**Twin-station arc welding cell with two six-axis arms**

**Who needs it and why**
- Steel fabricators who weld long ladder frames in batches and lose arc time while a frame is unloaded.
- One station is loaded while both arms weld at the other. Each station turns its work about a level axis.

**Volume**
- 20 cells a year.

**The work**
- Frame of 50 mm square steel tube, 4,640 × 1,120 mm, with five rungs.
- Up to 400 kg, its centre of mass within 100 mm of the middle line.
- All rung joints are welded in one clamping.

**Targets**
- Half a turn of the work in 4 s.
- The wire's tip returns within ±0.2 mm.
- Each arm carries its torch and 3 kg of sensors near the wire's tip.
- The work sags no more than 1.5 mm at mid-length under its own weight.
- Two arcs of 250 A, each lit half the time. No welding current through bearings, drives or protective earth.

**Site**
- Floor space for the stations, work turning: 7.6 × 4.5 m. The fence stands outside it.
- Work is laid down no higher than 1.4 m.
- No single lift over 1,000 kg during installation.
- Concrete floor; spatter and grinding dust.

**Must fit**
- 200 V three-phase servo cabinet, with 24 V for brakes and 5 V for encoders.
- ISO 544 wire spools, 270 mm across, 15 kg.
- 13 mm welding plugs to EN 60974-12.
- 22 mm control devices, with a two-channel emergency stop at each station.

**Maker and suppliers**
- A machine builder with the trade's usual reach: machining, sheet metal, welding, foundries, forging, gear cutting, extrusion, moulding, printing, plating, painting and electronics assembly.

---

## What the frame asks of the cell

The work is long and fairly light. Reach, twist and handling matter more than strength. The arms need to reach both ends of every rung, and an operator must load the other station meanwhile.

| Choice | Options | Decision |
|---|---|---|
| Changing stations | Turntable, or two fixed stations with an aisle | Fixed. A 6,870 mm station sweeps a circle at least that wide; the site is 4.5 m deep |
| Arm places | Both in the middle, both on a track, or fixed apart | Fixed, 3,065 mm apart. From the middle, the end joints are 2,295 mm away along the work. A track reaches them, but adds a driven axis under each arm |
| Arm height | Floor or pedestal | 950 mm pedestal. Over level work with the torch upright, the wrist reaches 1,839 mm out, against about 1,190 from the floor |
| Turning | Headstock alone, or headstock and tailstock | Both. One bearing would carry the whole overhang |
| Beam | Single large tube or truss | Truss. It gives fixture seats at ±205 mm without outriggers, for 43 tube members |

## Stations 2,500 mm apart, axis at 1,075 mm

With clamp levers open, the fixture sweeps a radius of about 785 mm. The base is 200 mm high, so a 1,075 mm axis leaves 90 mm. Work then lies at 1,075 + 97 + 90 + 6 = 1,268 mm. The aisle is 2,500 − 2 × 785 = 930 mm wide and takes the 560 mm pedestal plates.

## A truss that turns and grows

Four 60 × 60 × 4 chords, 270 mm apart in height, give 63 × 10⁶ mm⁴. Under 400 kg spread over 4,640 mm, bending is 3,924 × (8 × 6,000³ − 4 × 6,000 × 4,640² + 4,640³) / (384 × 210,000 × 63 × 10⁶) = 1.0 mm. Shear in the diagonals adds about 0.3 mm.

The off-axis weight is (400 × 0.218 + 205 × 0.142 − 440 × 0.068) × 9.81 = 847 N m. The work's 100 mm side offset adds 392 N m at right angles, so about 930 N m in all. A 14.5 N m motor through 175.28:1 gives 2,000 N m at 68°/s.

A truss 50 K warmer than its base grows 5,600 × 0.000012 × 50 = 3.4 mm. The tail's spherical roller bearing aligns itself and floats ±5 mm.

The aluminium fixture has twelve toggle clamps. Upside down, each holds 3,924 / 12 = 327 N on average, against its 2.3 kN rating. On edge at the second station, and midway through the first's half turn, the push screw lies below and carries the work alone, 885 mm off its middle, but for the clamps' friction. That isn't shown to hold: the fixture needs a second rest there, or measured clamping forces. A push screw faces a locator straight across the fixture, so it doesn't skew the frame.

## Giving the arc current its own way home

Laminate plates, liners and bushes insulate the truss at both columns. Current leaves the work by a screw clamp and lead, then passes truss, tail shaft and copper slip disc. Each arc has its own 40 mm brush: 250 A / 12.6 cm² = 20 A/cm².

## Six axes and a hollow wrist

Links of 150, 760 and 970 mm, with a 200 mm elbow offset, put the wrist axis 1,900 mm out. The wire's tip is 594 mm beyond it along the torch and 114 mm to the side. An outside torch cable would catch on clamps, so roll shaft and tool flange are hollow.

Masses below are estimates: lower arm 30 kg, elbow with feeder 40, forearm 16, wrist 3, torch and sensors 4.2.

| Axis | Need, N m | Drive gives, N m |
|---|---|---|
| J1 | 120 kg m² × 3.44 rad/s / 0.25 s = 1,650 | 1,960 peak |
| J2 | (30×0.38 + 40×0.78 + 16×1.3 + 3×1.75 + 4.2×2.3) × 9.81 = 770 | 1,020 rated |
| J3 | (40×0.1 + 16×0.6 + 3×1.0 + 4.2×1.6) × 9.81 = 230 | 410 rated |
| J4, J5 | (3×0.611 + 1.2×0.35 + 3×0.13) × 9.81 = 26 | 34 and 29 rated |
| J6 | (3×0.114 + 0.5×0.04) × 9.81 = 3.6 | 10 rated |

Cycloidal reducers serve J1 to J3, since their own bearings carry the links. J1's takes 3,920 N m of tilt. J2's peak of 2,800 and the arm's weight on the 150 mm offset make about 2,940. With the arm upright, its inertia at J2, 334 mm above the bearing, adds 2,800 × 78 / 87 × 0.334 = 840. At 3,780 on estimated masses, J2's peak has to be set from weighed links.

**Backlash.** The last spur pairs have 0.2 mm as cut. At J4 that would move the tip 0.2 / 75 × 594 = 1.6 mm, and at J6 0.2 / 32 × 114 = 0.7 mm. Both wheels are therefore split, with springs between the halves: 30 N m at J4 and 4.5 N m at J6, above the static loads. J1's pair sits ahead of a 36.75:1 reducer. Its play is 0.2 / 82.5 / 36.75 × 2,494 = 0.16 mm at the tip, so the wheel stays plain unless the repeatability test fails.

## Forty of each main arm casting a year

| Pieces | Material | Process and what it asks |
|---|---|---|
| Base, truss and pedestal members | S235 | Sawn tube and channel, laser-cut plate; seats machined after welding |
| Column walls, covers, brackets | S235 | Laser; flat wherever possible |
| Faceplates, end blocks | S235 | Flame-cut, then faced and bored |
| Fixture rails | 6063-T6 | Bought extrusion, sawn |
| Locators, push blocks | 6061-T6 | Sawn flat bar, drilled |
| Arm base, turret | Cast iron | Sand casting; the mass sits low and near J1's axis |
| Lower arm, elbow, forearm, wrist, prong covers | A356 | Sand casting; 1.5° draft, 3 mm stock on main seats |
| Shafts, housings, flanges, lock pins | C45 | Turned |
| Roll cartridge, wrist cap | 6061-T6 | Turned; milled |
| Spur gears | 42CrMo4 | Hobbed and hardened |
| Slip discs | Copper | Turned |
| Insulators, torch mount | Phenolic laminate | Turned or milled |
| Cable tube, guide post, wrist liner | Acetal | Turned |
| Hose guide | PA12 | Powder printed; no tool for 40 a year |

Motors with brakes and encoders, reducers, bearings, belts, wire feeders, torches and toggle clamps are bought.

## Cables that turn with the arm

The main harness hangs in a 1,500 mm loop inside the pedestal, which spreads J1's twist. It rises through the hollow J1 reducer and loops past J2 and J3. The wrist motors have a harness of their own, plugged in the elbow's cable box. The torch's hose pack takes J4's ±150°; a rotary joint at the torch takes J6's turn. The spool rides on the turret, and its wire runs in an insulating conduit.

## Assembly and service

1. Weld, machine and paint the bases; level and anchor them.
2. Bolt down the headstock, bring the truss onto its pilot, then fit the tailstock and its shim.
3. Screw on the fixture, built aside.
4. Build each arm outward from turret and base; the forearm enters the elbow from the front.
5. Lay the harness, close the covers, fit the torch and set the arm on its dowels.

A positioner's motor and input gear come out through the upper service opening with the truss in place. The brake leaves with the motor, so a 30 mm lock pin between column and head faceplate holds the truss's 930 N m first, in either level position. At 195 mm from the axis it takes 930 / 0.195 = 4,770 N. Across the 73 mm gap and half of its 20 mm hold, that bends it to 4,770 × 83 / 2,650 = 149 MPa, against a yield of 305 MPa for normalised C45. In work the pin is screwed to the head plate inside the column and points away from the truss; to lock, it is turned end for end. The encoder battery comes out on a hatch in the arm's base.

## Check against the brief

- **Joints in one clamping: missed.** Corner plates cover the undersides of both joints on the rung at the end rail, and a cross rail overlaps the next rung by 10 mm. The fixture must clear these seams before release. Cutting the plates back isn't enough: the work's end rests on them, and the end rail leaves the nozzle no room beside the rung. The push screw's block sits on the long rail, bolted through this cross rail's tee plate, and has to stay near its rung. New places for the end rest, the end rail and the push screw have to be worked out. With the truss level and torch upright, the farthest joint, on the second station's middle rung, is 2,198 mm from its arm against 1,839. With the work on edge, the farthest wrist position is 1,458 mm from J2 against 1,750 available. Paths need proving.
- **Half turn in 4 s: met by calculation**, about 3.2 s with 0.5 s for ramps.
- **±0.2 mm: to be tested.** J1's play alone can use ±0.08, and no axis has an output encoder.
- **Torch and 3 kg: to be tested.** J5 has the least room, 26 against 29 N m on estimated masses, and the hose pack's stiffness comes on top.
- **Sag of 1.5 mm: to be tested.** It is about 1.3 mm level. On edge only the truss's lower plane is braced, and its twist is also unmeasured. Both have to be worked out; the upper plane may need braces.
- **Arc current: 250 A at half duty gives 177 A r.m.s.; the path is sized for 180.** Brush heating and insulation are to be tested.
- **Floor space: met**, 6,870 × 4,070 mm against 7,600 × 4,500.
- **Loading height: met**, 1,268 mm against 1,400.
- **Single lift: met on estimate.** The base is heaviest, at 730 to 800 kg against 1,000.
- **Supply, spool, plugs and controls: met** by 200 V motors with 24 V brakes and 5 V encoders, hubs for 270 mm spools, 13 mm sockets, 22 mm buttons and two-channel stops. These stops face the aisle; each loading side needs its own.
- **Spatter and dust: to be tested.** Seals and covers close the gears and belts. The motors of J1 to J4 lie open and need a dust-tight rating; wire feeders, clamps and T-slots lie open too and need a cleaning interval.
- **Concrete floor: not shown yet.** The M16 anchors' pull has to be worked out for the buyer's slab.

An operator loads within the arms' reach, so the controller, which isn't in the model, needs a safety-rated zone limit that cuts the drives before an arm enters the station being loaded. Its margin comes from the arms' stopping distances, which are to be measured at full speed and load. A screen against the other station's arcs is missing too; one that clears the arms has to be designed.

Hard stops on J1 to J3 are missed: only the controller limits joint travel. J1 can meet a stop with 120 × 3.44² / 2 = 710 J. Buffers for all three axes, their seats in the castings and the travel that J1 loses have to be worked out before release. The model still lacks these stops, and its fixture still covers the seams named above.

Two further points stay open. There are no mastering marks; each joint needs a pair. The tool flange has its own bolt pattern, because of the hollow bore; the buyer must be asked whether other tools have to fit.

design.py (build123d, millimetres) builds the pieces and their assembly, and ends with product, the parts list, where each made piece names the folder of its shop programs. Part 1 of 5:

FILE: design.py
"""Twin-station arc welding cell: two six-axis hollow-wrist arms between two headstock and tailstock positioners."""

import math
from contextlib import contextmanager
from functools import partial
from types import SimpleNamespace as Sizes

from build123d import *


UP, DOWN, FORE, AFT, LEFT, RIGHT = (0, 0, 1), (0, 0, -1), (1, 0, 0), (-1, 0, 0), (0, 1, 0), (0, -1, 0)
SIDES = (-1, 1)

# Threads and fits
PITCH = {3: 0.5, 4: 0.7, 5: 0.8, 6: 1, 8: 1.25, 10: 1.5, 12: 1.75, 14: 1, 16: 2, 20: 1.5, 22: 1, 32: 1.5}
CLEAR = {3: 3.4, 4: 4.5, 5: 5.5, 6: 6.6, 8: 9, 10: 11, 12: 13.5, 16: 18}
HEAD = {3: 5.5, 4: 7, 5: 8.5, 6: 10, 8: 13, 10: 16, 12: 18, 16: 24}
HEX_KEY = {3: 2.5, 4: 3, 5: 4, 6: 5, 8: 6, 10: 8, 12: 10, 16: 14}
PLAY, PRESS, LEAD_IN = 0.06, 0.02, 0.5
SNUG, LIP = 0.005, 0.7  # bearing seats k5 and K6; what a seal's lip is under its shaft
DRAFT, STOCK, SKIM, FLAT = 1.5, 3, 1, 0.5  # skim: a seat's depth in a welded plate; flat: under a set screw

STATION_Y, TRUSS_TILT = (0, 2500), (0, -21)
SPAN, AXIS_Z = 6000, 1075
PEDESTAL_X, PEDESTAL_Y, PEDESTAL_H = (1445, -1620), 1190, 950
ARM_FACING = (180, 0)
ARM_POSE = ((-2, -8, -12, 0, 4, 0), (-2, -3, -3, 0, 0, 0))
ARM_RANGE = ((-180, 180), (-110, 155), (-85, 150), (-150, 150), (-45, 180), (-200, 200))

# Base
BASE_L, BASE_W, FLOOR_GAP, BASE_END_T = 6870, 630, 10, 8
BEAM = Sizes(w=80, h=180, wall=6, r=12, length=BASE_L / 2 - BASE_END_T)  # two lengths a side, butt welded
BEAM_TOP = FLOOR_GAP + BEAM.h
RIB = Sizes(w=100, h=50, wall=6, length=BASE_W - 2 * BEAM.w, count=10, pitch=700)
PAD = Sizes(l=480, w=616, t=23, raw=25)
DECK = Sizes(l=2950, w=600, t=10)
LUG = Sizes(l=130, w=90, t=16, z=24, count=5, pitch=1650, screw=(-20, 40), anchor=(22, 60))
LUG_GUSSET = Sizes(l=78, h=62, t=10, apart=106)
FLOOR_PAD = Sizes(l=106, w=76, t=20, y=53)
ANCHOR = Sizes(deep=125, over=25, mortar=15)

# Columns; x runs outward from the face that looks at the truss
COLUMN = Sizes(l=380, w=520, top=1372, front=25, wall=10, lid=16, inset=5, eyes=430, holding=(4, 400))
FOOT = Sizes(l=470, w=610, t=22, raw=25, x=212, y=284, jack=218, window=(260, 380))
FOOT_Z = BEAM_TOP + PAD.t
WALL_Z = FOOT_Z + FOOT.t
WALL_H = COLUMN.top - COLUMN.lid - WALL_Z
COVER = Sizes(w=330, h=430, t=3, pitch=100, z=(1085, 568), window=(260, 360))
PANEL = Sizes(w=100, h=345, t=3, x=268, z=1113, window=(62, 305), pitch=50)
SOCKET_Y, SOCKET_POLES, EARTH_Y, SOCKET_Z = (-90, 0, 90), (6, 12, 19), -160, 420
SERRATED = {5: (5.3, 10, 0.6), 6: (6.4, 11, 0.7)}  # lock washers of the earth screws, DIN 6798 A

# Truss; z counts from the axis
TRUSS = Sizes(l=5600, w=610, top=97, h=330, bays=5, end=20)
TUBE = Sizes(w=60, h=60, wall=4, r=6)
BRACE = Sizes(w=50, h=50, wall=3, r=5)
BAY = (TRUSS.l - TUBE.w) / TRUSS.bays
BAY_L, BAY_H, BAY_W = BAY - TUBE.w, TRUSS.h - 2 * TUBE.h, TRUSS.w - 2 * TUBE.w
DIAGONAL_SLOPE = math.degrees(math.atan2(BAY_H, BAY_L))
BRACE_SLOPE = 21
END_BLOCK = Sizes(w=440, top=60, bottom=-170, t=57, raw=60, shim=3, bolts=((130, 0), (190, 0), (150, -100), (60, -140)))
FACEPLATE = Sizes(d=490, t=45, rim=47, raw=50, seat=250, pilot=60, bore=66, sunk=17)
SKIRT = Sizes(d=457, wall=6, length=65)
FACE_X = TRUSS.l / 2 + TRUSS.end + END_BLOCK.t + END_BLOCK.shim + FACEPLATE.t
LOCK_PIN = Sizes(r=195, d=30, length=118, flange=70, t=10, screws=(2, 52, 0), deep=22)  # length: head plate, 73 mm gap and 20 mm in the faceplate

# Tailstock, along the column's x
TAIL = Sizes(nose=-40, shoulder=-15, float=5, rear=30, d=180, liner=3, flange=240, flange_t=20, bolts=(8, 210), cap_bolts=(4, 160), cap_t=12, hub=95, nipple=66, end=46)
SLIP_DISC = Sizes(t=16, l=54, bore=78, pilot=32, pilot_l=5, bolts=(6, 56), washer=(8.4, 18, 2))
CIRCLIP = Sizes(t=2.5, groove=76.5, groove_w=2.65, back=7.4, lug=8.6, lug_w=6, hole=3, gap=8)  # DIN 471, 80 mm shaft
BRUSH = Sizes(d=40, l=30, stem=20, total=100, pin=73, wear=12, spring=32, wire=2.5, fitted=25, free=51)  # one for each arc: 20 A/cm2 at 250 A
HOLDER = Sizes(l=90, w=60, h=70, gap=5, screws=(30, 19))
RETURN_Y = (-70, 70)
WELD_SOCKET = Sizes(d=38, front=14, spigot=28, flats=25, spigot_l=9, cup=12, m=20, collar=22, thread=25, tail=30, play=0.4)  # for a 13 mm twist-lock plug, EN 60974-12
BUSH, BUSH_COLLAR, WASHER = {12: 15, 16: 18}, 3, {3: (3.2, 7, 0.5), 8: (8.4, 16, 1.6), 10: (10.5, 20, 2), 12: (13, 24, 2.5), 16: (17, 30, 3)}  # holes for insulating bushes; ISO 7089

# Fixture
RAIL = Sizes(w=90, pitch=45, slot=10, lip=5, room=20, depth=15, port=10, cell=7, skin=3)
FIXTURE_L, FIXTURE_W = 5320, 1300
CROSS_X = (1800, 1135, 390, -810, -1800)
JOIN_T = 6
SLOT_BAR = Sizes(w=15, h=8, end=14)
RAIL_SEAT = Sizes(l=80, w=90, t=12)
CLAMP_X, END_CLAMP_Y = (2245, 920, -20, -1300, -2020), 300
CLAMP = Sizes(pivot=(10, 68), base=4, bar=8, lean=33, opens=90)
LOCATOR = Sizes(l=150, w=45, pusher=40, h=64, sunk=13, end_y=60)
FISH_Y = 215
WORK = Sizes(w=50, h=50, wall=3, r=5, start=-2070)
WORK_END = FIXTURE_L / 2 - RAIL.w
WORK_Y = FIXTURE_W / 2 - RAIL.w - WORK.w / 2
WORK_MIDDLE, PUSH_X = (WORK.start + WORK_END) / 2, CROSS_X[1]
PUSHED_RUNG = PUSH_X + 60  # beside the tee plates' screws, between push block and locator
RUNG_X = (WORK.start + WORK.w / 2, 2 * WORK_MIDDLE - PUSHED_RUNG, WORK_MIDDLE, PUSHED_RUNG, WORK_END - WORK.w / 2)
EARTH_CLAMP = Sizes(w=24, jaw=15, throat=35, pad=5, opens=10.5, m=12, spindle=60, sites=((2, 2, 180), (0, 4, 0)))  # sites: the rung that it grips, the cross rail under which its lead ends, its turn

# Pedestal
FLOOR_PLATE = Sizes(w=560, t=16, anchors=490)
TOP_PLATE = Sizes(w=400, t=23, raw=25, window=176, dowel=17)
POST = Sizes(w=200, h=200, wall=8, r=24, length=PEDESTAL_H - FLOOR_PLATE.t - TOP_PLATE.t)
POST_GUSSET = Sizes(l=125, h=330, t=12)

# Arm: x forward, y left
J2_X, J2_Z, LOWER_ARM, J4_Z, FOREARM, J6_X, FLANGE_Z = 150, 505, 760, 200, 970, 30, -200

# Servo motors with brake and absolute encoder, wound to reach their top speed on 200 V; watts hold at the rated speed
TOP_RPM = {180: 3000, 130: 4500, 60: 6000, 40: 6000}
MOTOR_P = Sizes(name="Positioner motor", watts=3000, torque=14.5, amps=18, frame=180, pilot=114.3, circle=200, m=12, t=18, length=270, d=35, shaft=79, key=10, kg=21)
MOTOR_12 = Sizes(name="Main motor", watts=1300, torque=8.3, amps=12, frame=130, pilot=110, circle=145, m=8, t=12, length=190, d=22, shaft=58, key=8, kg=9)
MOTOR_3 = Sizes(name="Elbow motor", watts=850, torque=5.4, amps=7.5, frame=130, pilot=110, circle=145, m=8, t=12, length=165, d=22, shaft=58, key=8, kg=7.5)
MOTOR_4 = Sizes(name="Roll motor", watts=200, torque=0.64, amps=1.6, frame=60, pilot=50, circle=70, m=5, t=7, length=120, d=14, shaft=30, key=5, kg=1.4)
MOTOR_5 = Sizes(name="Bend motor", watts=150, torque=0.48, amps=0.9, frame=40, pilot=30, circle=46, m=4, t=6, length=115, d=8, shaft=26, key=0, kg=0.8)
MOTOR_6 = Sizes(name="Wrist motor", watts=100, torque=0.32, amps=0.9, frame=40, pilot=30, circle=46, m=4, t=6, length=105, d=8, shaft=26, key=0, kg=0.7)

# Reducers; z runs from the output face toward the motor, bolts are (count, circle)
REDUCER_P = Sizes(name="Positioner reducer", kind="cycloidal reducer 320, 3136 N m", ratio=175.28, carrier=245, spigot=284, flange=325, length=125, f0=46, f1=76, case=(12, 304), case_m=12, out=(8, 160), out_m=16, bore=60, reach=165, kg=44)
REDUCER_1 = Sizes(name="J1 reducer", kind="hollow cycloidal reducer 120, 1176 N m, tilting moment 3920 N m", ratio=36.75, carrier=176, spigot=199, flange=250, length=73, f0=25, f1=50, case=(8, 232), case_m=10, out=(6, 135), out_m=12, bore=96, reach=80, kg=19.5)
REDUCER_2 = Sizes(name="J2 reducer", kind="cycloidal reducer 125, 1225 N m", ratio=145.61, carrier=160, spigot=186, flange=221, length=80, f0=30, f1=52, case=(16, 204), case_m=10, out=(14, 126), out_m=12, bore=40, reach=150, kg=13.9)
REDUCER_3 = Sizes(name="J3 reducer", kind="cycloidal reducer 40, 412 N m", ratio=121, carrier=135, spigot=160, flange=190, length=76, f0=27, f1=47, case=(8, 175), case_m=8, out=(12, 108), out_m=10, bore=40, reach=175, kg=9.3)
REDUCER_5 = Sizes(name="J5 reducer", kind="high-torque strain wave reducer unit 17, 29 N m", ratio=80, carrier=44, spigot=62, flange=82, length=25, f0=19, f1=25, case=(6, 72), case_m=4, out=(6, 25), out_m=5, bore=14, reach=46, kg=0.55)
ADAPTER_BOLTS, ADAPTER_GREASE = (8, 267), (2, 216, 0)
GEARHEAD_4 = Sizes(name="J4 gearhead", kind="strain wave gearbox 20, 15 N m", ratio=30, d=70, flange=92, t=10, length=62, bolts=(4, 82, 0), m=5, out=16, shaft=32, key=5, kg=1.5)
GEARHEAD_6 = Sizes(name="J6 gearhead", kind="low-backlash planetary gearbox 32, 8 N m, 3 arcmin", ratio=20, d=32, flange=46, t=4, length=51, bolts=(2, 39, 0), m=3, out=8, shaft=17, journal=9, key=2, socket=(6, 12), kg=0.26)

# Bearings (bore, outside, width) and lip seals
BEARINGS = {"22216": (80, 140, 33), "6820": (100, 125, 13), "6810": (50, 65, 7), "RA5008": (50, 66, 8), "608": (8, 22, 7), "688": (8, 16, 5)}
BEARING_KINDS = {"22216": "spherical roller", "RA5008": "sealed, preloaded crossed roller"}
SEALS = {"Tail seal": (95, 120, 12), "Tail rear seal": (80, 110, 10), "J1 seal": (62, 80, 8), "J4 seal": (110, 130, 8), "J4 rear seal": (55, 72, 8), "J6 seal": (35, 42, 4)}

# Spur pairs and belts
GEARS_1 = Sizes(module=1.5, pinion=34, wheel=110, face=18, hub=4)
GEARS_4 = Sizes(module=1.5, pinion=40, wheel=100, face=20, x=150, hub=6, below=22)
GEARS_6 = Sizes(module=1, pinion=22, wheel=64, face=12, z=-162, hub=8)
BACKLASH, FLOAT, WHEEL_PILOT = 0.1, 0.1, 4  # of each gear as cut; a split wheel's end play; how far a hub reaches over its shaft
# Springs between the halves of the J4 and J6 wheels take up the backlash with 30 and 4.5 N m, more than torch and payload weigh on them
SCISSOR_4 = Sizes(springs=(4, 116, 0), d=10, wire=1.6, coils=6, free=25, fitted=18, corner=2.2, m=8, sleeve=12, hole=13)
SCISSOR_6 = Sizes(springs=(4, 47, 0), d=5, wire=0.9, coils=7, free=15, fitted=11.5, corner=1.6, m=3, sleeve=5, hole=5.8)
NEST_FILLET = 0.5
J1_HOLLOW, J1_WHEEL_BOLTS, J1_PINION_BORE = 66, (4, 81), MOTOR_12.d - 2 * PRESS
CENTRE_TUBE = Sizes(collar=106, collar_t=3, bore=48, top=116, seal_z=236)
ROLL_BORE, ROLL_BOLTS = 56, (6, 78)
ROLL_TUBE = Sizes(collar=58, collar_t=16, bore=49, top=46)
WRIST_TUBE = Sizes(collar=36.5, collar_t=8, bore=32, top=31)
LINER = Sizes(d=31, bore=27, head=38, head_l=22, top=-112, bottom=-180, mouth=4.5, slot=4, slot_l=10)
MITRE = Sizes(module=1, teeth=20, face=5, mount=21, hub=15, screw=14.5)
PULLEY = Sizes(teeth=30, pitch=3, d=27.9, flange=32, hub=20, hub_l=7.5, length=20.2, rim=1.2, y=73, clock=60)
BELT_W, BELT_5, BELT_6 = 9, 675, 840

# Arm base and turret
ARM_FOOT = Sizes(w=375, t=22, bolts=335, holding=(230, 335), dowel=12)
ARM_BASE = Sizes(r=160, h=122, box=118, wall=14, deck=105, rear=-285, half=115, clip=(-105, 60), jacks=(2, 135, 0))
J1_Z = 130
SOCKET_PLATE = Sizes(t=6, hood=30, weld=(78, -22), gas=(78, 24), earth=(0, 30), board=-78)
HOOD = Sizes(w=43, l=73, flange=95, h=26, screws=(32, 83), tall=60, locks=((0, -44), (0, 44)))
BOARD = Sizes(w=38, l=80, t=1.6, holes=(30, 72), stand=10, cell=-6.5, pegs=16.95)
HATCH = Sizes(w=46, l=110, t=5, window=(41, 83), screws=((0, -49), (0, 49)))
TURRET = Sizes(r=170, skirt=135, floor=262, half=98, wall=14, drum=125, window=(-5, 308, 84, 68))
SHELF = Sizes(t=6, z=278, clips=(-62, -215), screws=((60, 314), (95, 314)))
SPOOL = Sizes(d=270, w=100, bore=50.5, pin=44.5, x=-200, z=528, y=130, plate=8, stud=26, post=24, guide=(-452, 632), screws=((-140, 285), (-60, 285), (-110, 328)))

# Lower arm, from the J2 axis
CARRIER_Y = -150
LINK = Sizes(back=-230, parting=-219, rim=-108, waist=-148, web=-170, wall=10, half=63, foot=128, head=110, cap_t=2)
GUARD = Sizes(w=100, h=62, t=2, z0=168, z1=500, screws=(36, (250, 420)), clips=(195, 450))

# Elbow, from the J3 axis
ELBOW = Sizes(drum=108, left=90, right=-100, r=104, rear=80, front=215, wall=10, bore=160, bolts=(8, 184), boss=54, shelf=112, bulkhead=(125, 138))
CABLE_BOX = Sizes(x=142, z=188, l=130, h=168, y=-212, lid=5, gland=(112, 145), exit=(81, -120, 150), exit_d=36, clip=(98, -125, 232))
CARTRIDGE = Sizes(flange=204, t=15, nose=164, front=268)
FEEDER = Sizes(t=6, x0=-300, x1=-8, w=160, screws=((-90, 27), (-155, 27)), bracket=((-28, -25), (-28, 25)), rolls=(-155, -105), roll=40, outlet=-15, inlet=-215, motor_screws=((-22, -44), (22, -44)))

# Forearm, from the J4 axis above J3; wrist, from the J5 axis
FORK = Sizes(root=272, inner=52, outer=66, r=56, tail=54, dip=8.5, gap=735, feet=14, clip=(599, -32))
FORE_TUBE = ((269, 80, -80, 80), (360, 77, -77, 80), (450, 71, -74, 78), (540, 64, -72, 74), (640, 61, -64, 62), (745, 57, -46, 42))  # x, half width, bottom, top
HOSE_GUIDE = Sizes(bore=30, wall=2.5, flare=4, z=8, rear=562, t=6, spigot=4, play=0.8, chin=-80, screws=((-30, -70), (30, -70)))
MOUTH = Sizes(half=50, high=39, z=-2, wall=7)  # of the forearm's tube, between the prongs
PRONG_COVER = Sizes(h=33, wall=4, edge=15, sunk=18)
MOTOR_PLATE = Sizes(l=90, w=66, t=4, screws=72)
WRIST = Sizes(half=50, slot=13, r=36, drum=52, lobe=28, bottom=-166, ceiling=-141, cap=24, recess=(99, 5), cross=36, circle=90, screws=(20, 95, 160, 290))
TRUNNION = Sizes(collar=3, bolts=(4, 43))
TOOL_FLANGE = Sizes(d=66, t=11, bore=32, shoulder=54, bolts=(4, 56), dowel=(1, 56, 0), gear_bolts=(4, 44))
RETAINER = Sizes(d=81, t=3.5, spigot=7, bore=61, bolts=(8, 74))
CONNECTOR = Sizes(nose=12, nose_l=12, key=3, collar=17.5, collar_t=2.5, neck=14, m=20, thread=7, nut=26, lip=2, body=5.5, d=24, l=33, bore=6)
SWIVEL = Sizes(d=26, ring=18, race=(12, 22))
BOOT = Sizes(l=30, tip=21, bore=17)
TORCH = Sizes(mount=28, rim=7, stud=38, lock=19, sensor=72, holder=42, straight=55, radius=110, bend=35, run=75, nozzle=75, stickout=14, d=17, bore=3)
TRUNK_D, LEAD_D, SIGNAL_D, FLOOR_CABLE_D, CONDUIT_D, CABLE_LUG_T = 26, 10, 4.6, 18, 6, 3
WIRE_SPEED = 150  # mm a second
WELD_AMPS = 180  # r.m.s. current of each arc: 250 A with the arc lit half of the time

# Grease nipple of the tail bearing, DIN 71412 A
GREASE_NIPPLE_D = 6  # thread, major diameter
GREASE_NIPPLE_DEEP = 5.5  # length of the thread
GREASE_NIPPLE_AF = 7  # hexagon, across flats
GREASE_NIPPLE_BODY = 3  # height of the hexagon
GREASE_NIPPLE_ANGLE = 0  # the head's lean from the thread's axis
GREASE_NIPPLE_Z = 3  # height at which the head's axis leaves the thread's
GREASE_NIPPLE_OUT = 0  # along the head's axis to its foot
GREASE_NIPPLE_HEAD = 6.5  # diameter of the head's bead, which the coupler grips


# ---------------------------------------------------------------- places and features

def at(x, y, z, way=UP):
    """A place whose z axis points the given way."""
    return Plane((x, y, z), x_dir=LEFT if way[0] else FORE, z_dir=way).location


def level(z, way=UP):
    return at(0, 0, z, way)


def ring(place, count, circle, start=None):
    """Places on a bolt circle; they straddle x unless a start angle is given."""
    start = 180 / count if start is None else start
    return [place * Rot(0, 0, start + 360 * k / count) * Pos(circle / 2, 0, 0) for k in range(count)]


def spots(place, points):
    return [place * Pos(u, v, 0) for u, v in points]


def corners(l, w):
    return [(a * l / 2, b * w / 2) for a in SIDES for b in SIDES]


def row(count, pitch):
    return [(k - (count - 1) / 2) * pitch for k in range(count)]


def polar(r, degrees):
    return r * math.cos(math.radians(degrees)), r * math.sin(math.radians(degrees))


def oblong(l, w, r, x=0, y=0):
    """The corner circles of a rounded rectangle."""
    return [(x + a * (l / 2 - r), y + b * (w / 2 - r), r) for a, b in ((-1, -1), (1, -1), (1, 1), (-1, 1))]


def outline(circles, inset=0):
    """The face inside a band laid anticlockwise round circles (x, y, r); a negative radius is a hollow, 0 a corner."""
    circles = [(Vector(x, y), r - inset) for x, y, r in circles]
    normals = [math.degrees(math.atan2((b - a).Y, (b - a).X) - math.acos((ra - rb) / (b - a).length)) for (a, ra), (b, rb) in zip(circles, circles[1:] + circles[:1])]
    edges = []
    for k, (centre, r) in enumerate(circles):
        first, last, (ahead, r_ahead) = normals[k - 1], normals[k], circles[(k + 1) % len(circles)]
        turn = (last - first) % 360 if r > 0 else -((first - last) % 360)
        if r:
            edges.append(Edge.make_three_point_arc(*(centre + Vector(polar(r, first + turn * f)) for f in (0, 0.5, 1))))
        edges.append(Edge.make_line(centre + Vector(polar(r, last)), ahead + Vector(polar(r_ahead, last))))
    return Face(Wire(edges))


def polygon(points):
    return Face(Wire.make_polygon([Vector(p) for p in points]))


def slab(circles, right, left, edges=(0, 0), parting=0):
    """A cast body with an outline in x and z, drafted both ways from its parting, with rounded right and left edges."""
    halves = []
    for depth, edge in zip((parting - right, left - parting), edges):
        half = Solid.extrude_taper(outline(circles), (0, 0, depth), DRAFT)
        halves.append(half.fillet(edge, half.faces().sort_by(Axis.Z)[-1].edges()) if edge else half)
    return at(0, parting, 0, RIGHT) * halves[0].fuse(halves[1].mirror(Plane.XY))


def spun(place, points, mode=Mode.ADD):
    """Revolves (r, z) points about the place's z axis; a third number rounds that corner."""
    face = Plane.XZ * polygon([p[:2] for p in points])
    for r, z, radius in (p for p in points if len(p) == 3):
        face = face.fillet_2d(radius, [face.vertices().sort_by_distance((r, 0, z))[0]])
    add(place * Solid.revolve(face, 360, Axis.Z), mode=mode)


def rod(places, d, z0, z1, mode=Mode.ADD):
    with Locations(*[p * Pos(0, 0, (z0 + z1) / 2) for p in (places if isinstance(places, list) else [places])]):
        Cylinder(d / 2, abs(z1 - z0), mode=mode)


def void(places, d, z0, z1):
    rod(places, d, z0, z1, Mode.SUBTRACT)


def block(x0, x1, y0, y1, z0, z1, mode=Mode.ADD):
    with Locations(((x0 + x1) / 2, (y0 + y1) / 2, (z0 + z1) / 2)):
        Box(x1 - x0, y1 - y0, z1 - z0, mode=mode)


def prism(place, circles, height, mode=Mode.ADD, taper=0, inset=0):
    face = outline(circles, inset)
    add(place * (Solid.extrude_taper(face, (0, 0, height), taper) if taper else Solid.extrude(face, (0, 0, height))), mode=mode)


def stepped(z, steps, out):
    """The (r, z) line of (diameter, end) steps from z on, with a lead-in at each edge; out is 1 outside, -1 in a bore."""
    points, radii = [], [-out * math.inf, *(d / 2 for d, _ in steps), -out * math.inf]
    for k, (d, end) in enumerate(steps):
        r = d / 2
        before, after = (r > 0 and out * (r - other) > LEAD_IN for other in (radii[k], radii[k + 2]))
        points += [(r - out * LEAD_IN, z), (r, z + LEAD_IN)] if before else [(r, z)]
        points += [(r, end - LEAD_IN), (r - out * LEAD_IN, end)] if after else [(r, end)]
        z = end
    return points


def turned(z, outside, inside=()):
    """A turned body along z, from steps of (diameter, end)."""
    spun(Pos(), stepped(z, outside, 1) + stepped(z, inside or [(0, outside[-1][1])], -1)[::-1])


def groove(d, z0, z1):
    """A circlip groove in a turned body."""
    spun(Pos(), [(d / 2, z0), (d, z0), (d, z1), (d / 2, z1)], Mode.SUBTRACT)


def bell_mouth(d, z, r):
    """Rounds the upper end of a turned bore."""
    collar = Solid.make_cylinder(d / 2 + r, r, Plane.XY.offset(z - r))
    add(collar - Solid.make_torus(d / 2 + r, r, Plane.XY.offset(z - r)), mode=Mode.SUBTRACT)


def face_off(place, l, w, over=STOCK):
    """A milled face."""
    add(place * Pos(-l / 2, -w / 2, 0) * Solid.make_box(l, w, over + 1), mode=Mode.SUBTRACT)


def seat(places, d, depth, over=0, cored=0, fit=False):
    """Round seats with a flat floor; over is the stock above the place, cored the hole that is there already. A fit has a lead-in."""
    void(places, d, -depth, over + 1)
    if fit and depth:
        spun(places, [(0, -2 * LEAD_IN), (d / 2 - LEAD_IN, -2 * LEAD_IN), (d / 2 + LEAD_IN, 0), (0, 0)], Mode.SUBTRACT)


def pocket(place, circles, depth, over=0):
    prism(place * Pos(0, 0, -depth), circles, depth + over + 1, Mode.SUBTRACT)


def nests(places, l, w, r, depth):
    """Small pockets, evenly spaced round z; their floors are rounded in, against cracks in the quench."""
    room = Solid.extrude(outline(oblong(l, w, r)), (0, 0, depth + 1))
    room = room.fillet(NEST_FILLET, room.edges().group_by(Axis.Z)[0])
    add([place * Pos(0, 0, -depth) * room for place in places], mode=Mode.SUBTRACT)


def drill(places, d, depth, ream=False):
    void(places, d, -depth, 1)


def tap(places, m, depth, through=False):
    void(places, m, -depth - through, 1)
    if not through:
        void(places, m - PITCH[m], -depth - 2 * PITCH[m], 0)


def shaft_flat(d, z, width):
    """A flat on +x, milled across a shaft."""
    pocket(at(d / 2 - FLAT, 0, z, FORE), [(u, 0, width / 2) for u in row(2, width + 12)], 0, over=FLAT)


def keyway_top(d, key):
    return round(d / 2 + 0.42 * key, 1)


def keyway(d, key, z0, z1):
    block(0, keyway_top(d, key), -key / 2, key / 2, z0, z1, Mode.SUBTRACT)


def teeth(module, count, z0, z1):
    """Cuts involute teeth in a blank, one of them on +x."""
    pitch = module * count / 2
    base, root, tip = pitch * math.cos(math.radians(20)), pitch - 1.25 * module, pitch + 1.1 * module
    involute = lambda r: math.degrees(math.tan(a := math.acos(min(base / r, 1))) - a)
    half_gap = lambda r: 90 / count + math.degrees(BACKLASH / 2 / pitch) - involute(pitch) + involute(r)
    start = max(base, root)
    flanks = [[Vector(polar(r, s * half_gap(r))) for r in (start, (start + tip) / 2 - 0.2 * module, tip)] for s in SIDES]
    floor = [flanks[0][0], *(Vector(polar(root, s * half_gap(root))) for s in SIDES if root < base), flanks[1][0]]
    gap = Face(Wire([*(Edge.make_three_point_arc(*f) for f in flanks), *(Edge.make_line(a, b) for a, b in zip(floor, floor[1:])), Edge.make_line(flanks[0][2], flanks[1][2])]))
    extrude([Pos(0, 0, z0) * Rot(0, 0, 360 * (k + 0.5) / count) * gap for k in range(count)], z1 - z0, dir=UP, mode=Mode.SUBTRACT)


def flange(a, b, height, t, holes=()):
    """Bends a leg up from the sheet's edge a to b (the sheet on its left), inside radius 1.5 t; holes are (along, height, d)."""
    along, r = Vector(b) - Vector(a), 1.5 * t
    place = Plane(a, x_dir=along.normalized(), z_dir=UP).location
    with BuildPart() as leg:
        rod(at(0, 0, r + t, FORE), 2 * (r + t), 0, along.length)
        void(at(0, 0, r + t, FORE), 2 * r, 0, along.length)
        block(0, along.length, -r - t, 0, 0, r + t, Mode.INTERSECT)
        block(0, along.length, -r - t, -r, r + t, height)
        for u, v, d in holes:
            void(at(u, -r, v, RIGHT), d, 0, t)
    add(place * leg.part)


def socket_outline(play=0):
    """A welding socket's insulating spigot, or its hole; the flats take the plug's twist."""
    s = WELD_SOCKET
    return (Face(Wire.make_circle((s.spigot + play) / 2)) & Face.make_rect(s.flats + play, 2 * s.spigot)).face()


def taken_up(gears, share=1):
    """The turn of a split wheel against its mate, when its springs have closed the backlash."""
    return Rot(0, 0, share * math.degrees(2 * BACKLASH / (gears.module * gears.wheel / 2)))


def centres(gears):
    return gears.module * (gears.pinion + gears.wheel) / 2


# ---------------------------------------------------------------- hole patterns and axes that several pieces share

FOOT_BOLTS = [(x, s * FOOT.y) for x in row(4, 2 * FOOT.x / 3) for s in SIDES] + [(s * FOOT.x, y) for y in row(3, FOOT.y / 2) for s in SIDES]
FOOT_JACKS = corners(2 * FOOT.x, 2 * FOOT.jack)
FOOT_HOLDING, TOP_HOLDING = corners(296, 300), corners(260, 260)  # for screws that hold the plates while they are faced
BLOCK_HOLDING = [(s * u, -50) for u in (130, 190) for s in SIDES]
COLUMN_HOLDING = ring(at(0, AXIS_Z, 0, DOWN), *COLUMN.holding)  # hold the front plate while it is bored, and are plugged
COVER_SCREWS = [(u, v) for u in row(4, COVER.pitch) for v in row(5, COVER.pitch) if abs(u) > COVER.pitch or abs(v) > COVER.pitch]
PANEL_SCREWS = [(s * 41, v) for s in SIDES for v in row(4, 105)]
BLOCK_BOLTS = [(s * u, v) for u, v in END_BLOCK.bolts for s in SIDES]
BLOCK_PLAN = oblong(END_BLOCK.w, END_BLOCK.top - END_BLOCK.bottom, 8, 0, (END_BLOCK.top + END_BLOCK.bottom) / 2)
SLOT = RAIL.pitch / 2
TEE_ROW, TEE_STEM = [(u, -SLOT) for u in row(7, RAIL.pitch)], [(SLOT, 145 + v) for v in row(2, RAIL.pitch)]
CORNER_LONG, CORNER_CROSS = [(67.5 + u, -SLOT) for u in row(5, RAIL.pitch)], [(-SLOT, 135 + v) for v in row(4, RAIL.pitch)]
RAIL_X = ((FIXTURE_L - RAIL.w) / 2, *CROSS_X, (RAIL.w - FIXTURE_L) / 2)
SEAT_HOLES = [(SLOT, v) for v in row(2, RAIL.pitch)]
PAIR = [(u, 0) for u in row(2, RAIL.pitch)]
TAIL_FACE = -TAIL.liner - TAIL.flange_t
TAIL_END = TAIL.shoulder + BEARINGS["22216"][2]
HOLDER_SCREWS = corners(TAIL.hub + 2 * (HOLDER.gap + HOLDER.screws[1]), 2 * HOLDER.screws[0])
FOOT_DOWELS = [(ARM_FOOT.bolts / 2, y) for y in row(2, ARM_FOOT.holding[0])]

PLATE_PLACE = at(ARM_BASE.rear, 0, ARM_BASE.box / 2, AFT) * Rot(0, 0, 180)
PLATE_SCREWS = [(u, s * 50) for u in row(3, 104) for s in SIDES]
HOOD_SCREWS = [(s * SOCKET_PLATE.hood + u, v) for s in SIDES for u, v in corners(*HOOD.screws)]
HATCH_PLACE = at(SOCKET_PLATE.board, 0, SOCKET_PLATE.t)
J1_OUT, J2_OUT, J3_OUT = level(J1_Z), at(J2_X, CARRIER_Y, J2_Z, LEFT), at(0, CARRIER_Y, 0, LEFT)
J1_MOTOR = at(-centres(GEARS_1), 0, TURRET.floor)
J4_AXIS = at(0, 0, J4_Z, FORE)
J4_SIDE = polar(centres(GEARS_4), -GEARS_4.below)
J4_DRIVE = at(ELBOW.rear - 2, J4_SIDE[0], J4_Z + J4_SIDE[1], AFT)
J4_BEARINGS = (GEARS_4.x + GEARS_4.face + GEARS_4.hub, CARTRIDGE.front - SEALS["J4 seal"][2] - BEARINGS["6820"][2])
LID_PLACE = at(CABLE_BOX.x, CABLE_BOX.y, CABLE_BOX.z, RIGHT)
LID_SCREWS = [(s * 53, v) for s in SIDES for v in (-45, 45)]
GLAND_SPOT = (CABLE_BOX.gland[0] - CABLE_BOX.x + 6, CABLE_BOX.gland[1] - CABLE_BOX.z)
LEAD_CLIP, BOX_EXIT = at(*CABLE_BOX.clip, FORE) * Rot(0, 0, -90), at(*CABLE_BOX.exit, AFT)
CLIP_WALL = CABLE_BOX.clip[0] - CABLE_BOX.exit[0]
J1_GREASE = spots(level(TURRET.floor + 5), ((8, 68), (8, -68)))
J2_GREASE, J3_GREASE = at(J2_X + TURRET.drum - 1, -44, J2_Z, FORE), at(0, -30, 1 - ELBOW.drum, DOWN)
J4_GREASE = [at(ELBOW.rear - 2, y, J4_Z + z, AFT) for y, z in ((0, 62), (-40, -45))]
FEED_MOTOR = at(sum(FEEDER.rolls) / 2, -37, J4_Z - 8, RIGHT)
GUIDE_MOUTH = at(-SPOOL.post / 2, 0, SPOOL.y + SPOOL.w / 2 - TURRET.half - STOCK - SPOOL.plate, AFT)
FORE_PLUG = at(410, 75, 0, LEFT)
J5_OUT = at(FOREARM, WRIST.half - 3, 0, LEFT)
J6_SIDE = -math.sqrt(centres(GEARS_6) ** 2 - J6_X**2)
J6_DRIVE = at(0, J6_SIDE, WRIST.ceiling, DOWN) * Rot(0, 0, 45)
J6_BEARING_Z, J6_SHAFT_TOP = WRIST.bottom - WRIST.cap + WRIST.recess[1] + RETAINER.spigot, GEARS_6.z - GEARS_6.hub + WHEEL_PILOT
GUIDE_SCREWS = [at(FORK.gap, y, z, FORE) for y, z in HOSE_GUIDE.screws]
EARTH_STUD = at(EARTH_CLAMP.throat + EARTH_CLAMP.jaw, 0, 0, FORE)
EARTH_NUT = level(-WORK.h / 2 - EARTH_CLAMP.pad - EARTH_CLAMP.opens, DOWN)
WRIST_PLAN = [(J6_X, 0, WRIST.drum), (0, 0, WRIST.lobe + 1), (0, J6_SIDE, WRIST.lobe)]
WRIST_SCREWS = [(J6_X + u, v) for u, v in (polar(WRIST.circle / 2, a) for a in WRIST.screws)]
WRIST_DOWELS = [(J6_X + u, v) for u, v in (polar(WRIST.circle / 2, a) for a in (130, 330))]
MOUNT_LOCK, NECK_LOCK = at(22, 0, TORCH.lock, FORE), at(18, 0, TORCH.sensor + TORCH.holder - 14, FORE)
GUARD_SCREWS = [(s * GUARD.screws[0], z) for s in SIDES for z in GUARD.screws[1]]


def belt_span(length):
    return (length - PULLEY.teeth * PULLEY.pitch) / 2


def prong(back, up=0):
    """x and z of the point that lies so far behind the J5 axis along the prong, and so far above its middle line."""
    (ux, uz), (vx, vz) = polar(-back, FORK.dip), polar(up, FORK.dip + 90)
    return FOREARM + ux + vx, uz + vz


def on_prong(side, back, up=0):
    x, z = prong(back, up)
    return at(x, side * FORK.outer, z, (0, side, 0)) * Rot(0, 0, -side * FORK.dip)


def prong_feet(side):
    """Bosses under the covers, on which the casting is screwed down to be milled"""
    return [on_prong(side, back, s * 21) * level(FORK.feet) for back in (70, 215) for s in SIDES]


PRONG_SCREWS = [(back, s * 43) for back in (55, 200, 345) for s in SIDES]
WRIST_DRIVES = ((1, BELT_5), (-1, BELT_6))


# ---------------------------------------------------------------- bases, columns and pedestals

def box_tube(size, length):
    with BuildPart() as tube:
        with BuildSketch(Plane.YZ):
            RectangleRounded(size.w, size.h, size.r)
            RectangleRounded(size.w - 2 * size.wall, size.h - 2 * size.wall, size.r - size.wall, mode=Mode.SUBTRACT)
        extrude(amount=length / 2, both=True)
    return tube.part


def gusset(size):
    with BuildPart() as plate:
        with BuildSketch():
            Polygon((0, 0), (size.l, 0), (size.l, size.t), (size.t, size.h), (0, size.h), align=None)
        extrude(amount=size.t)
    return plate.part


def make_base_beam():
    return box_tube(BEAM, BEAM.length)


def make_base_rib():
    with BuildPart() as rib:
        with BuildSketch(Plane.YZ):
            Rectangle(RIB.w, RIB.h, align=(Align.CENTER, Align.MIN))
            with Locations((0, RIB.wall)):
                Rectangle(RIB.w - 2 * RIB.wall, RIB.h, align=(Align.CENTER, Align.MIN), mode=Mode.SUBTRACT)
        extrude(amount=RIB.length / 2, both=True)
    return rib.part


def make_base_end():
    with BuildPart() as plate:
        with BuildSketch():
            RectangleRounded(BASE_W, BEAM.h, BEAM.r)
        extrude(amount=BASE_END_T)
    return plate.part


def make_deck():
    with BuildPart() as plate:
        with BuildSketch():
            Rectangle(DECK.l, DECK.w)
        extrude(amount=DECK.t)
    return plate.part


def make_column_pad():
    with BuildPart() as plate:
        with BuildSketch():
            Rectangle(PAD.l, PAD.w)
            RectangleRounded(*FOOT.window, 30, mode=Mode.SUBTRACT)
        extrude(amount=PAD.raw)
        face_off(level(PAD.t), PAD.l, PAD.w, PAD.raw - PAD.t)
        tap(spots(level(PAD.t), FOOT_BOLTS), 16, PAD.t, through=True)
        drill(spots(level(PAD.t), FOOT_HOLDING), 8, PAD.t)
    return plate.part


def make_lug():
    with BuildPart() as plate:
        with BuildSketch() as shape:
            Rectangle(LUG.l, LUG.w, align=(Align.CENTER, Align.MIN))
            fillet(shape.vertices().group_by(Axis.Y)[-1], 8)
            with Locations(LUG.anchor):
                Circle(CLEAR[16] / 2, mode=Mode.SUBTRACT)
        extrude(amount=LUG.t)
        tap([at(*LUG.screw, LUG.t)], 16, LUG.t, through=True)
    return plate.part


def make_lug_gusset():
    return gusset(LUG_GUSSET)


def make_floor_pad():
    with BuildPart() as plate:
        with BuildSketch():
            with Locations((0, FLOOR_PAD.y)):
                RectangleRounded(FLOOR_PAD.l, FLOOR_PAD.w, 6)
            with Locations(LUG.anchor):
                Circle(CLEAR[16] / 2, mode=Mode.SUBTRACT)  # the floor anchor passes through
        extrude(amount=FLOOR_PAD.t)
    return plate.part


def make_column_foot():
    with BuildPart() as plate:
        with BuildSketch(Plane.XY.offset(FOOT.t - FOOT.raw)):
            RectangleRounded(FOOT.l, FOOT.w, 4)
            RectangleRounded(*FOOT.window, 30, mode=Mode.SUBTRACT)
        extrude(amount=FOOT.raw)
        face_off(level(0, DOWN), FOOT.l, FOOT.w, FOOT.raw - FOOT.t)
        drill(spots(level(FOOT.t), FOOT_BOLTS), CLEAR[16], FOOT.t)
        tap(spots(level(FOOT.t), FOOT_JACKS), 16, FOOT.t, through=True)
        drill(spots(level(FOOT.t), FOOT_HOLDING), 8, FOOT.t)
    return plate.part


def column_wall(t):
    """A full-width wall; its y is the height above the floor."""
    block(-COLUMN.w / 2, COLUMN.w / 2, WALL_Z, WALL_Z + WALL_H, 0, t)


def make_head_plate():
    axis, web = at(0, AXIS_Z, SKIM, DOWN), COLUMN.front - SKIM
    with BuildPart() as plate:
        column_wall(COLUMN.front)
        void(axis, REDUCER_P.spigot - 4, -web, SKIM)
        seat(axis, REDUCER_P.flange + 5, 0, over=SKIM, cored=REDUCER_P.spigot - 4)
        seat(axis, REDUCER_P.spigot, web + 0.5, cored=REDUCER_P.spigot - 4, fit=True)
        tap(ring(axis, *REDUCER_P.case), REDUCER_P.case_m, web, through=True)
        tap(COLUMN_HOLDING, 10, COLUMN.front, through=True)
        tap([at(y, SOCKET_Z, COLUMN.front) for y in SOCKET_Y], 20, COLUMN.front, through=True)  # M20 x 1.5 sockets
        tap([at(EARTH_Y, SOCKET_Z, COLUMN.front)], 6, 16)  # earth screw
        drill([lock := at(0, AXIS_Z + LOCK_PIN.r, COLUMN.front)], LOCK_PIN.d, COLUMN.front, ream=True)
        tap(ring(lock, *LOCK_PIN.screws), 8, 18)
    return plate.part


def make_tail_plate():
    axis, web = at(0, AXIS_Z, SKIM, DOWN), COLUMN.front - SKIM
    with BuildPart() as plate:
        column_wall(COLUMN.front)
        void(axis, TAIL.d, -web, SKIM)
        seat(axis, TAIL.flange + 10, 0, over=SKIM, cored=TAIL.d)
        seat(axis, TAIL.d + 2 * TAIL.liner, web + 0.5, cored=TAIL.d, fit=True)
        tap(ring(axis, *TAIL.bolts), 12, web, through=True)
        tap(COLUMN_HOLDING, 10, COLUMN.front, through=True)
    return plate.part


def make_column_back():
    with BuildPart() as plate:
        column_wall(COLUMN.wall)
        for z in COVER.z:
            prism(at(0, z, 0), oblong(*COVER.window, 20), COLUMN.wall, Mode.SUBTRACT)
            tap(spots(at(0, z, COLUMN.wall), COVER_SCREWS), 6, COLUMN.wall, through=True)
    return plate.part


def make_column_side():
    with BuildPart() as plate:
        block(COLUMN.front, COLUMN.l - COLUMN.wall, WALL_Z, WALL_Z + WALL_H, 0, COLUMN.wall)
    return plate.part


def make_button_side():
    with BuildPart() as plate:
        add(make_column_side())
        prism(at(PANEL.x, PANEL.z, 0), oblong(*PANEL.window, 8), COLUMN.wall, Mode.SUBTRACT)
        tap(spots(at(PANEL.x, PANEL.z, COLUMN.wall), PANEL_SCREWS), 5, COLUMN.wall, through=True)
    return plate.part


def make_column_top():
    with BuildPart() as plate:
        with BuildSketch():
            RectangleRounded(COLUMN.l + 4, COLUMN.w + 4, 3)
        extrude(amount=COLUMN.lid)
        tap([at(0, y, COLUMN.lid) for y in row(2, COLUMN.eyes)], 16, COLUMN.lid, through=True)
    return plate.part


def make_column_cover():
    with BuildPart() as cover:
        with BuildSketch():
            RectangleRounded(COVER.w, COVER.h, 4)
            with Locations(*COVER_SCREWS):
                Circle(3.5, mode=Mode.SUBTRACT)
        extrude(amount=COVER.t)
    return cover.part


def make_return_cover():
    with BuildPart() as cover:
        add(make_column_cover())
        extrude([Pos(y, 0, 0) * socket_outline(WELD_SOCKET.play) for y in RETURN_Y], COVER.t, dir=UP, mode=Mode.SUBTRACT)  # a return socket for each power source
    return cover.part


def make_button_plate():
    with BuildPart() as plate:
        with BuildSketch():
            RectangleRounded(PANEL.w, PANEL.h, 3)
            with Locations(*PANEL_SCREWS):
                Circle(CLEAR[5] / 2, mode=Mode.SUBTRACT)
            with GridLocations(0, PANEL.pitch, 1, 6):
                Circle(11.2, mode=Mode.SUBTRACT)  # IEC 60947-5-1, 22 mm
        extrude(amount=PANEL.t)
    return plate.part


def make_floor_plate():
    with BuildPart() as plate:
        with BuildSketch():
            RectangleRounded(FLOOR_PLATE.w, FLOOR_PLATE.w, 5)
            with Locations((0, 0), *corners(FLOOR_PLATE.anchors, FLOOR_PLATE.anchors)):
                Circle(CLEAR[16] / 2, mode=Mode.SUBTRACT)  # anchors, and the post's vent
        extrude(amount=FLOOR_PLATE.t)
    return plate.part


def make_pedestal_post():
    return box_tube(POST, POST.length)


def make_pedestal_gusset():
    return gusset(POST_GUSSET)


def make_pedestal_top():
    with BuildPart() as plate:
        with BuildSketch():
            RectangleRounded(TOP_PLATE.w, TOP_PLATE.w, 10)
            RectangleRounded(TOP_PLATE.window, TOP_PLATE.window, 16, mode=Mode.SUBTRACT)  # the harness's J1 loop hangs in the post
        extrude(amount=TOP_PLATE.raw)
        face_off(level(TOP_PLATE.t), TOP_PLATE.w, TOP_PLATE.w, TOP_PLATE.raw - TOP_PLATE.t)
        drill(spots(level(TOP_PLATE.t), FOOT_DOWELS), ARM_FOOT.dowel, TOP_PLATE.dowel, ream=True)
        drill(spots(level(TOP_PLATE.t), corners(ARM_FOOT.bolts, ARM_FOOT.bolts)), CLEAR[16], TOP_PLATE.t)
        drill(spots(level(TOP_PLATE.t), TOP_HOLDING), 8, TOP_PLATE.t)
    return plate.part


# ---------------------------------------------------------------- headstock and tailstock, inside

def make_lock_pin():
    """Holds the truss while a positioner's motor and brake are out. It is drawn as kept in work; to lock, it is turned end for end."""
    p = LOCK_PIN
    with BuildPart() as pin:
        turned(0, [(p.flange, p.t), (p.d - PLAY, p.t + p.length)])
        drill(ring(level(p.t), *p.screws), CLEAR[8], p.t)
    return pin.part

def make_motor_adapter():
    r, thick = REDUCER_P, REDUCER_P.reach - REDUCER_P.length
    with BuildPart() as adapter:
        turned(-4, [(r.carrier - PLAY, 0), (283, thick)], [(MOTOR_P.pilot, thick)])
        drill(ring(level(thick), *ADAPTER_BOLTS), CLEAR[8], thick)
        tap(ring(level(thick), 4, MOTOR_P.circle), MOTOR_P.m, 26)
        drill(ring(level(thick), *ADAPTER_GREASE), 6, thick + 4)
        tap(ring(level(thick), *ADAPTER_GREASE), 8, 14)
    return adapter.part


def make_tail_insulator():
    """Lines the housing's seat, so that no welding current passes the bearing into the column."""
    with BuildPart() as liner:
        turned(-TAIL.liner, [(TAIL.flange + 6, SKIM), (TAIL.d + 2 * TAIL.liner - PLAY, TAIL.rear - 1)], [(TAIL.d, TAIL.rear - 1)])
        drill(ring(level(-TAIL.liner, DOWN), *TAIL.bolts), BUSH[12], TAIL.liner + SKIM)
    return liner.part


def make_tail_housing():
    """The self-aligning bearing's outer ring floats in the bore."""
    _, seal, seal_w = SEALS["Tail seal"]
    with BuildPart() as housing:
        turned(TAIL.nose, [(TAIL.d, TAIL_FACE), (TAIL.flange, -TAIL.liner), (TAIL.d - PLAY, TAIL.rear)], [(seal, TAIL.nose + seal_w), (114, TAIL.shoulder - TAIL.float), (BEARINGS["22216"][1], TAIL.rear)])
        drill(ring(level(TAIL_FACE, DOWN), *TAIL.bolts), BUSH[12], TAIL.flange_t)
        tap(ring(level(TAIL.rear), *TAIL.cap_bolts), 8, 16)
    return housing.part


def make_tail_shaft():
    """Both end faces are left bright: the welding current passes them."""
    face, journal = FACE_X - SPAN / 2, BEARINGS["22216"][0]
    with BuildPart() as shaft:
        turned(face, [(195, face + 28), (TAIL.hub, TAIL.shoulder), (journal + PRESS, TAIL_END + 1), (journal - PLAY, TAIL.end)], [(FACEPLATE.pilot, face + 20), (25, TAIL.end - SLIP_DISC.pilot_l - 1), (SLIP_DISC.pilot, TAIL.end)])
        groove(CIRCLIP.groove, TAIL_END, TAIL_END + CIRCLIP.groove_w)
        tap(ring(level(face, DOWN), *REDUCER_P.out), REDUCER_P.out_m, 28, through=True)
        tap(ring(level(TAIL.end), *SLIP_DISC.bolts), 8, 16)
    return shaft.part


def make_tail_cap():
    spigot, nipple = TAIL.rear - TAIL_END - TAIL.float, [at(0, TAIL.nipple, TAIL.cap_t)]
    with BuildPart() as cap:
        turned(-spigot, [(BEARINGS["22216"][1] - PLAY, 0), (TAIL.d, TAIL.cap_t)], [(105, 0), (SEALS["Tail rear seal"][1], TAIL.cap_t)])
        drill(ring(level(TAIL.cap_t), *TAIL.cap_bolts), CLEAR[8], TAIL.cap_t)
        tap(spots(level(TAIL.cap_t), HOLDER_SCREWS), 8, TAIL.cap_t, through=True)
        drill(nipple, 3, TAIL.cap_t + spigot)
        tap(nipple, 6, 8)
    return cap.part


def make_slip_disc():
    """Piloted in the shaft and bolted flat on its bright end, with contact grease; the brushes run on its rim, whatever the shaft's float."""
    s = SLIP_DISC
    with BuildPart() as disc:
        turned(-s.pilot_l, [(s.pilot - PLAY, 0), (TAIL.hub, s.l)], [(24, s.t), (s.bore, s.l)])
        drill(ring(level(s.t), *s.bolts), CLEAR[8], s.t)
    return disc.part


def make_brush_spring():
    with BuildPart() as spring:
        rod(Pos(), BRUSH.spring, 0, BRUSH.fitted)
        void(Pos(), BRUSH.spring - 2 * BRUSH.wire, 0, BRUSH.fitted)
    return spring.part


def make_brush_holder():
    with BuildPart() as holder:
        Box(HOLDER.l, HOLDER.w, HOLDER.h, align=(Align.CENTER, Align.CENTER, Align.MIN))
        seat(level(0, DOWN), BRUSH.d, BRUSH.l + BRUSH.fitted - HOLDER.gap, fit=True)
        drill([level(0, DOWN)], BRUSH.stem + 1, HOLDER.h)
        drill([at(s * HOLDER.screws[0], HOLDER.w / 2, HOLDER.screws[1], LEFT) for s in SIDES], CLEAR[8], HOLDER.w)
        pocket(level(HOLDER.h), [(0, v, 3) for v in row(2, HOLDER.w + 8)], BRUSH.wear + 4)  # the brush's pin rides here, and shows its wear
    return holder.part


# ---------------------------------------------------------------- faceplates and truss

def make_faceplate():
    face = level(0, DOWN)
    with BuildPart() as plate:
        rod(level(FACEPLATE.rim), FACEPLATE.d, -FACEPLATE.raw, 0)
        void(level(FACEPLATE.rim), FACEPLATE.bore - 4, -FACEPLATE.raw, 0)
        seat(level(FACEPLATE.t), FACEPLATE.seat, 0, over=FACEPLATE.rim - FACEPLATE.t, cored=FACEPLATE.bore - 4)
        face_off(face, FACEPLATE.d + 2, FACEPLATE.d + 2, FACEPLATE.raw - FACEPLATE.rim)
        seat(face, FACEPLATE.bore, FACEPLATE.t + 0.5, cored=FACEPLATE.bore - 4, fit=True)
        seat(ring(face, *REDUCER_P.out), 27, FACEPLATE.sunk, cored=CLEAR[16])
        drill(ring(face, *REDUCER_P.out), CLEAR[16], FACEPLATE.t)
        tap([at(u, v, 0, DOWN) for u, v in BLOCK_BOLTS], 16, FACEPLATE.rim, through=True)
        drill(spots(level(FACEPLATE.rim), BLOCK_HOLDING), 8, FACEPLATE.rim)
        drill([at(0, s * LOCK_PIN.r, FACEPLATE.rim) for s in SIDES], LOCK_PIN.d + 1, LOCK_PIN.deep)  # for the lock pin, work up or down
    return plate.part


def make_faceplate_skirt():
    with BuildPart() as skirt:
        with BuildSketch():
            Circle(SKIRT.d / 2)
            Circle(SKIRT.d / 2 - SKIRT.wall, mode=Mode.SUBTRACT)
        extrude(amount=SKIRT.length)
    return skirt.part


def make_pilot_plug():
    with BuildPart() as plug:
        turned(-20, [(FACEPLATE.pilot - PLAY, 0), (FACEPLATE.bore + 4 * PRESS, FACEPLATE.t), (FACEPLATE.pilot - PLAY, FACEPLATE.t + 14)])
    return plug.part


def make_insulating_pilot():
    return make_pilot_plug()


def make_head_insulator():
    """Keeps the welding current out of the headstock's reducer and earth wire."""
    with BuildPart() as plate:
        prism(Pos(), BLOCK_PLAN, END_BLOCK.shim)
        seat(level(END_BLOCK.shim), FACEPLATE.pilot + 1, END_BLOCK.shim + 0.5)
        seat(spots(level(END_BLOCK.shim), BLOCK_BOLTS), BUSH[16], END_BLOCK.shim + 0.5)
    return plate.part

def make_tail_shim():
    """Its thickness is chosen to set the tail bearing in the middle of its float."""
    with BuildPart() as plate:
        prism(Pos(), BLOCK_PLAN, END_BLOCK.shim)
        void(Pos(), FACEPLATE.pilot + 1, 0, END_BLOCK.shim)
        void(spots(Pos(), BLOCK_BOLTS), CLEAR[16], 0, END_BLOCK.shim)
    return plate.part


def make_chord():
    return box_tube(TUBE, TRUSS.l)


def make_truss_post():
    return box_tube(TUBE, BAY_H)


def make_truss_tie():
    return box_tube(TUBE, BAY_W)


def make_diagonal():
    with BuildPart() as tube:
        add(box_tube(BRACE, 2 * BAY))
        Box(BAY_L, BAY_H, 2 * BRACE.h, rotation=(0, 0, -DIAGONAL_SLOPE), mode=Mode.INTERSECT)
    return tube.part


def make_plan_brace():
    with BuildPart() as tube:
        add(box_tube(BRACE, 2 * BAY))
        Box(BAY_L, BAY, 2 * BRACE.h, rotation=(0, 0, -BRACE_SLOPE), mode=Mode.INTERSECT)
    return tube.part


def make_truss_end():
    with BuildPart() as plate:
        with BuildSketch():
            with Locations((0, TRUSS.top - TRUSS.h / 2)):
                RectangleRounded(TRUSS.w, TRUSS.h, TUBE.r)
        extrude(amount=TRUSS.end)
        drill(spots(level(TRUSS.end), BLOCK_BOLTS), CLEAR[16], TRUSS.end)
    return plate.part


def make_end_block():
    with BuildPart() as plate:
        prism(Pos(), BLOCK_PLAN, END_BLOCK.raw)
        face_off(at(0, (END_BLOCK.top + END_BLOCK.bottom) / 2, END_BLOCK.t), END_BLOCK.w, END_BLOCK.top - END_BLOCK.bottom, END_BLOCK.raw - END_BLOCK.t)
        seat(level(END_BLOCK.t), FACEPLATE.pilot, 22, fit=True)
        drill(spots(level(END_BLOCK.t), BLOCK_BOLTS), CLEAR[16], END_BLOCK.t)
        drill(spots(level(END_BLOCK.t), BLOCK_HOLDING), 8, END_BLOCK.t)
    return plate.part


def make_rail_seat():
    with BuildPart() as plate:
        with BuildSketch():
            Rectangle(RAIL_SEAT.w, RAIL_SEAT.l)
            with Locations(*SEAT_HOLES):
                Circle(5, mode=Mode.SUBTRACT)
        extrude(amount=RAIL_SEAT.t)
        tap([at(-SLOT, 0, RAIL_SEAT.t)], 8, RAIL_SEAT.t, through=True)  # for an earth clamp's lead
    return plate.part


# ---------------------------------------------------------------- fixture

def rail_section():
    """Outline and hollows of the 90 x 90 rail, with two 10 mm T-slots a side."""
    edge, neck, room = RAIL.w / 2, RAIL.slot / 2, RAIL.room / 2
    half_slot = [(neck, 0), (neck, RAIL.lip), (room, RAIL.lip), (room, RAIL.depth - 4), (room - 4, RAIL.depth)]
    slot = [(-u, v) for u, v in half_slot] + half_slot[::-1]
    side = [(2 - edge, -edge), *((s * SLOT + u, v - edge) for s in SIDES for u, v in slot), (edge - 2, -edge)]
    bay = [(-14, -14), (-14, -27), (-9, -31), (-9, 4 - edge), (9, 4 - edge), (9, -31), (14, -27)]
    all_round = lambda points: [(u * c - v * s, u * s + v * c) for c, s in ((1, 0), (0, 1), (-1, 0), (0, -1)) for u, v in points]
    apart = RAIL.w - 2 * RAIL.skin - RAIL.cell
    cells = [[(x + u, y + v) for u, v in all_round([(RAIL.cell / 2, RAIL.cell / 2)])] for x, y in corners(apart, apart)]
    return all_round(side), [all_round(bay), *cells], corners(RAIL.pitch, RAIL.pitch)


def rail(length):
    rim, hollows, ports = rail_section()
    with BuildPart() as profile:
        with BuildSketch(Plane.YZ):
            Polygon(*rim, align=None)
            for hollow in hollows:
                Polygon(*hollow, align=None, mode=Mode.SUBTRACT)
            with Locations(*ports):
                Circle(RAIL.port / 2, mode=Mode.SUBTRACT)
        extrude(amount=length / 2, both=True)
    return profile.part


def make_long_rail():
    return rail(FIXTURE_L)


def make_cross_rail():
    return rail(FIXTURE_W - 2 * RAIL.w)


def make_tee_plate():
    e = RAIL.w / 2
    with BuildPart() as plate:
        with BuildSketch() as shape:
            Polygon((-157, -e), (157, -e), (157, e), (e, e), (e, 190), (-e, 190), (-e, e), (-157, e), align=None)
            fillet(shape.vertices(), 4)
            with Locations(*TEE_ROW, *TEE_STEM, *((u, SLOT) for u, _ in PAIR)):
                Circle(CLEAR[8] / 2, mode=Mode.SUBTRACT)
        extrude(amount=JOIN_T)
    return plate.part


def make_corner_plate():
    e = RAIL.w / 2
    with BuildPart() as plate:
        with BuildSketch() as shape:
            Polygon((-e, -e), (180, -e), (180, 90), (e, 225), (-e, 225), align=None)
            fillet(shape.vertices(), 4)
            with Locations(*CORNER_LONG, *CORNER_CROSS):
                Circle(CLEAR[8] / 2, mode=Mode.SUBTRACT)
        extrude(amount=JOIN_T)
    return plate.part
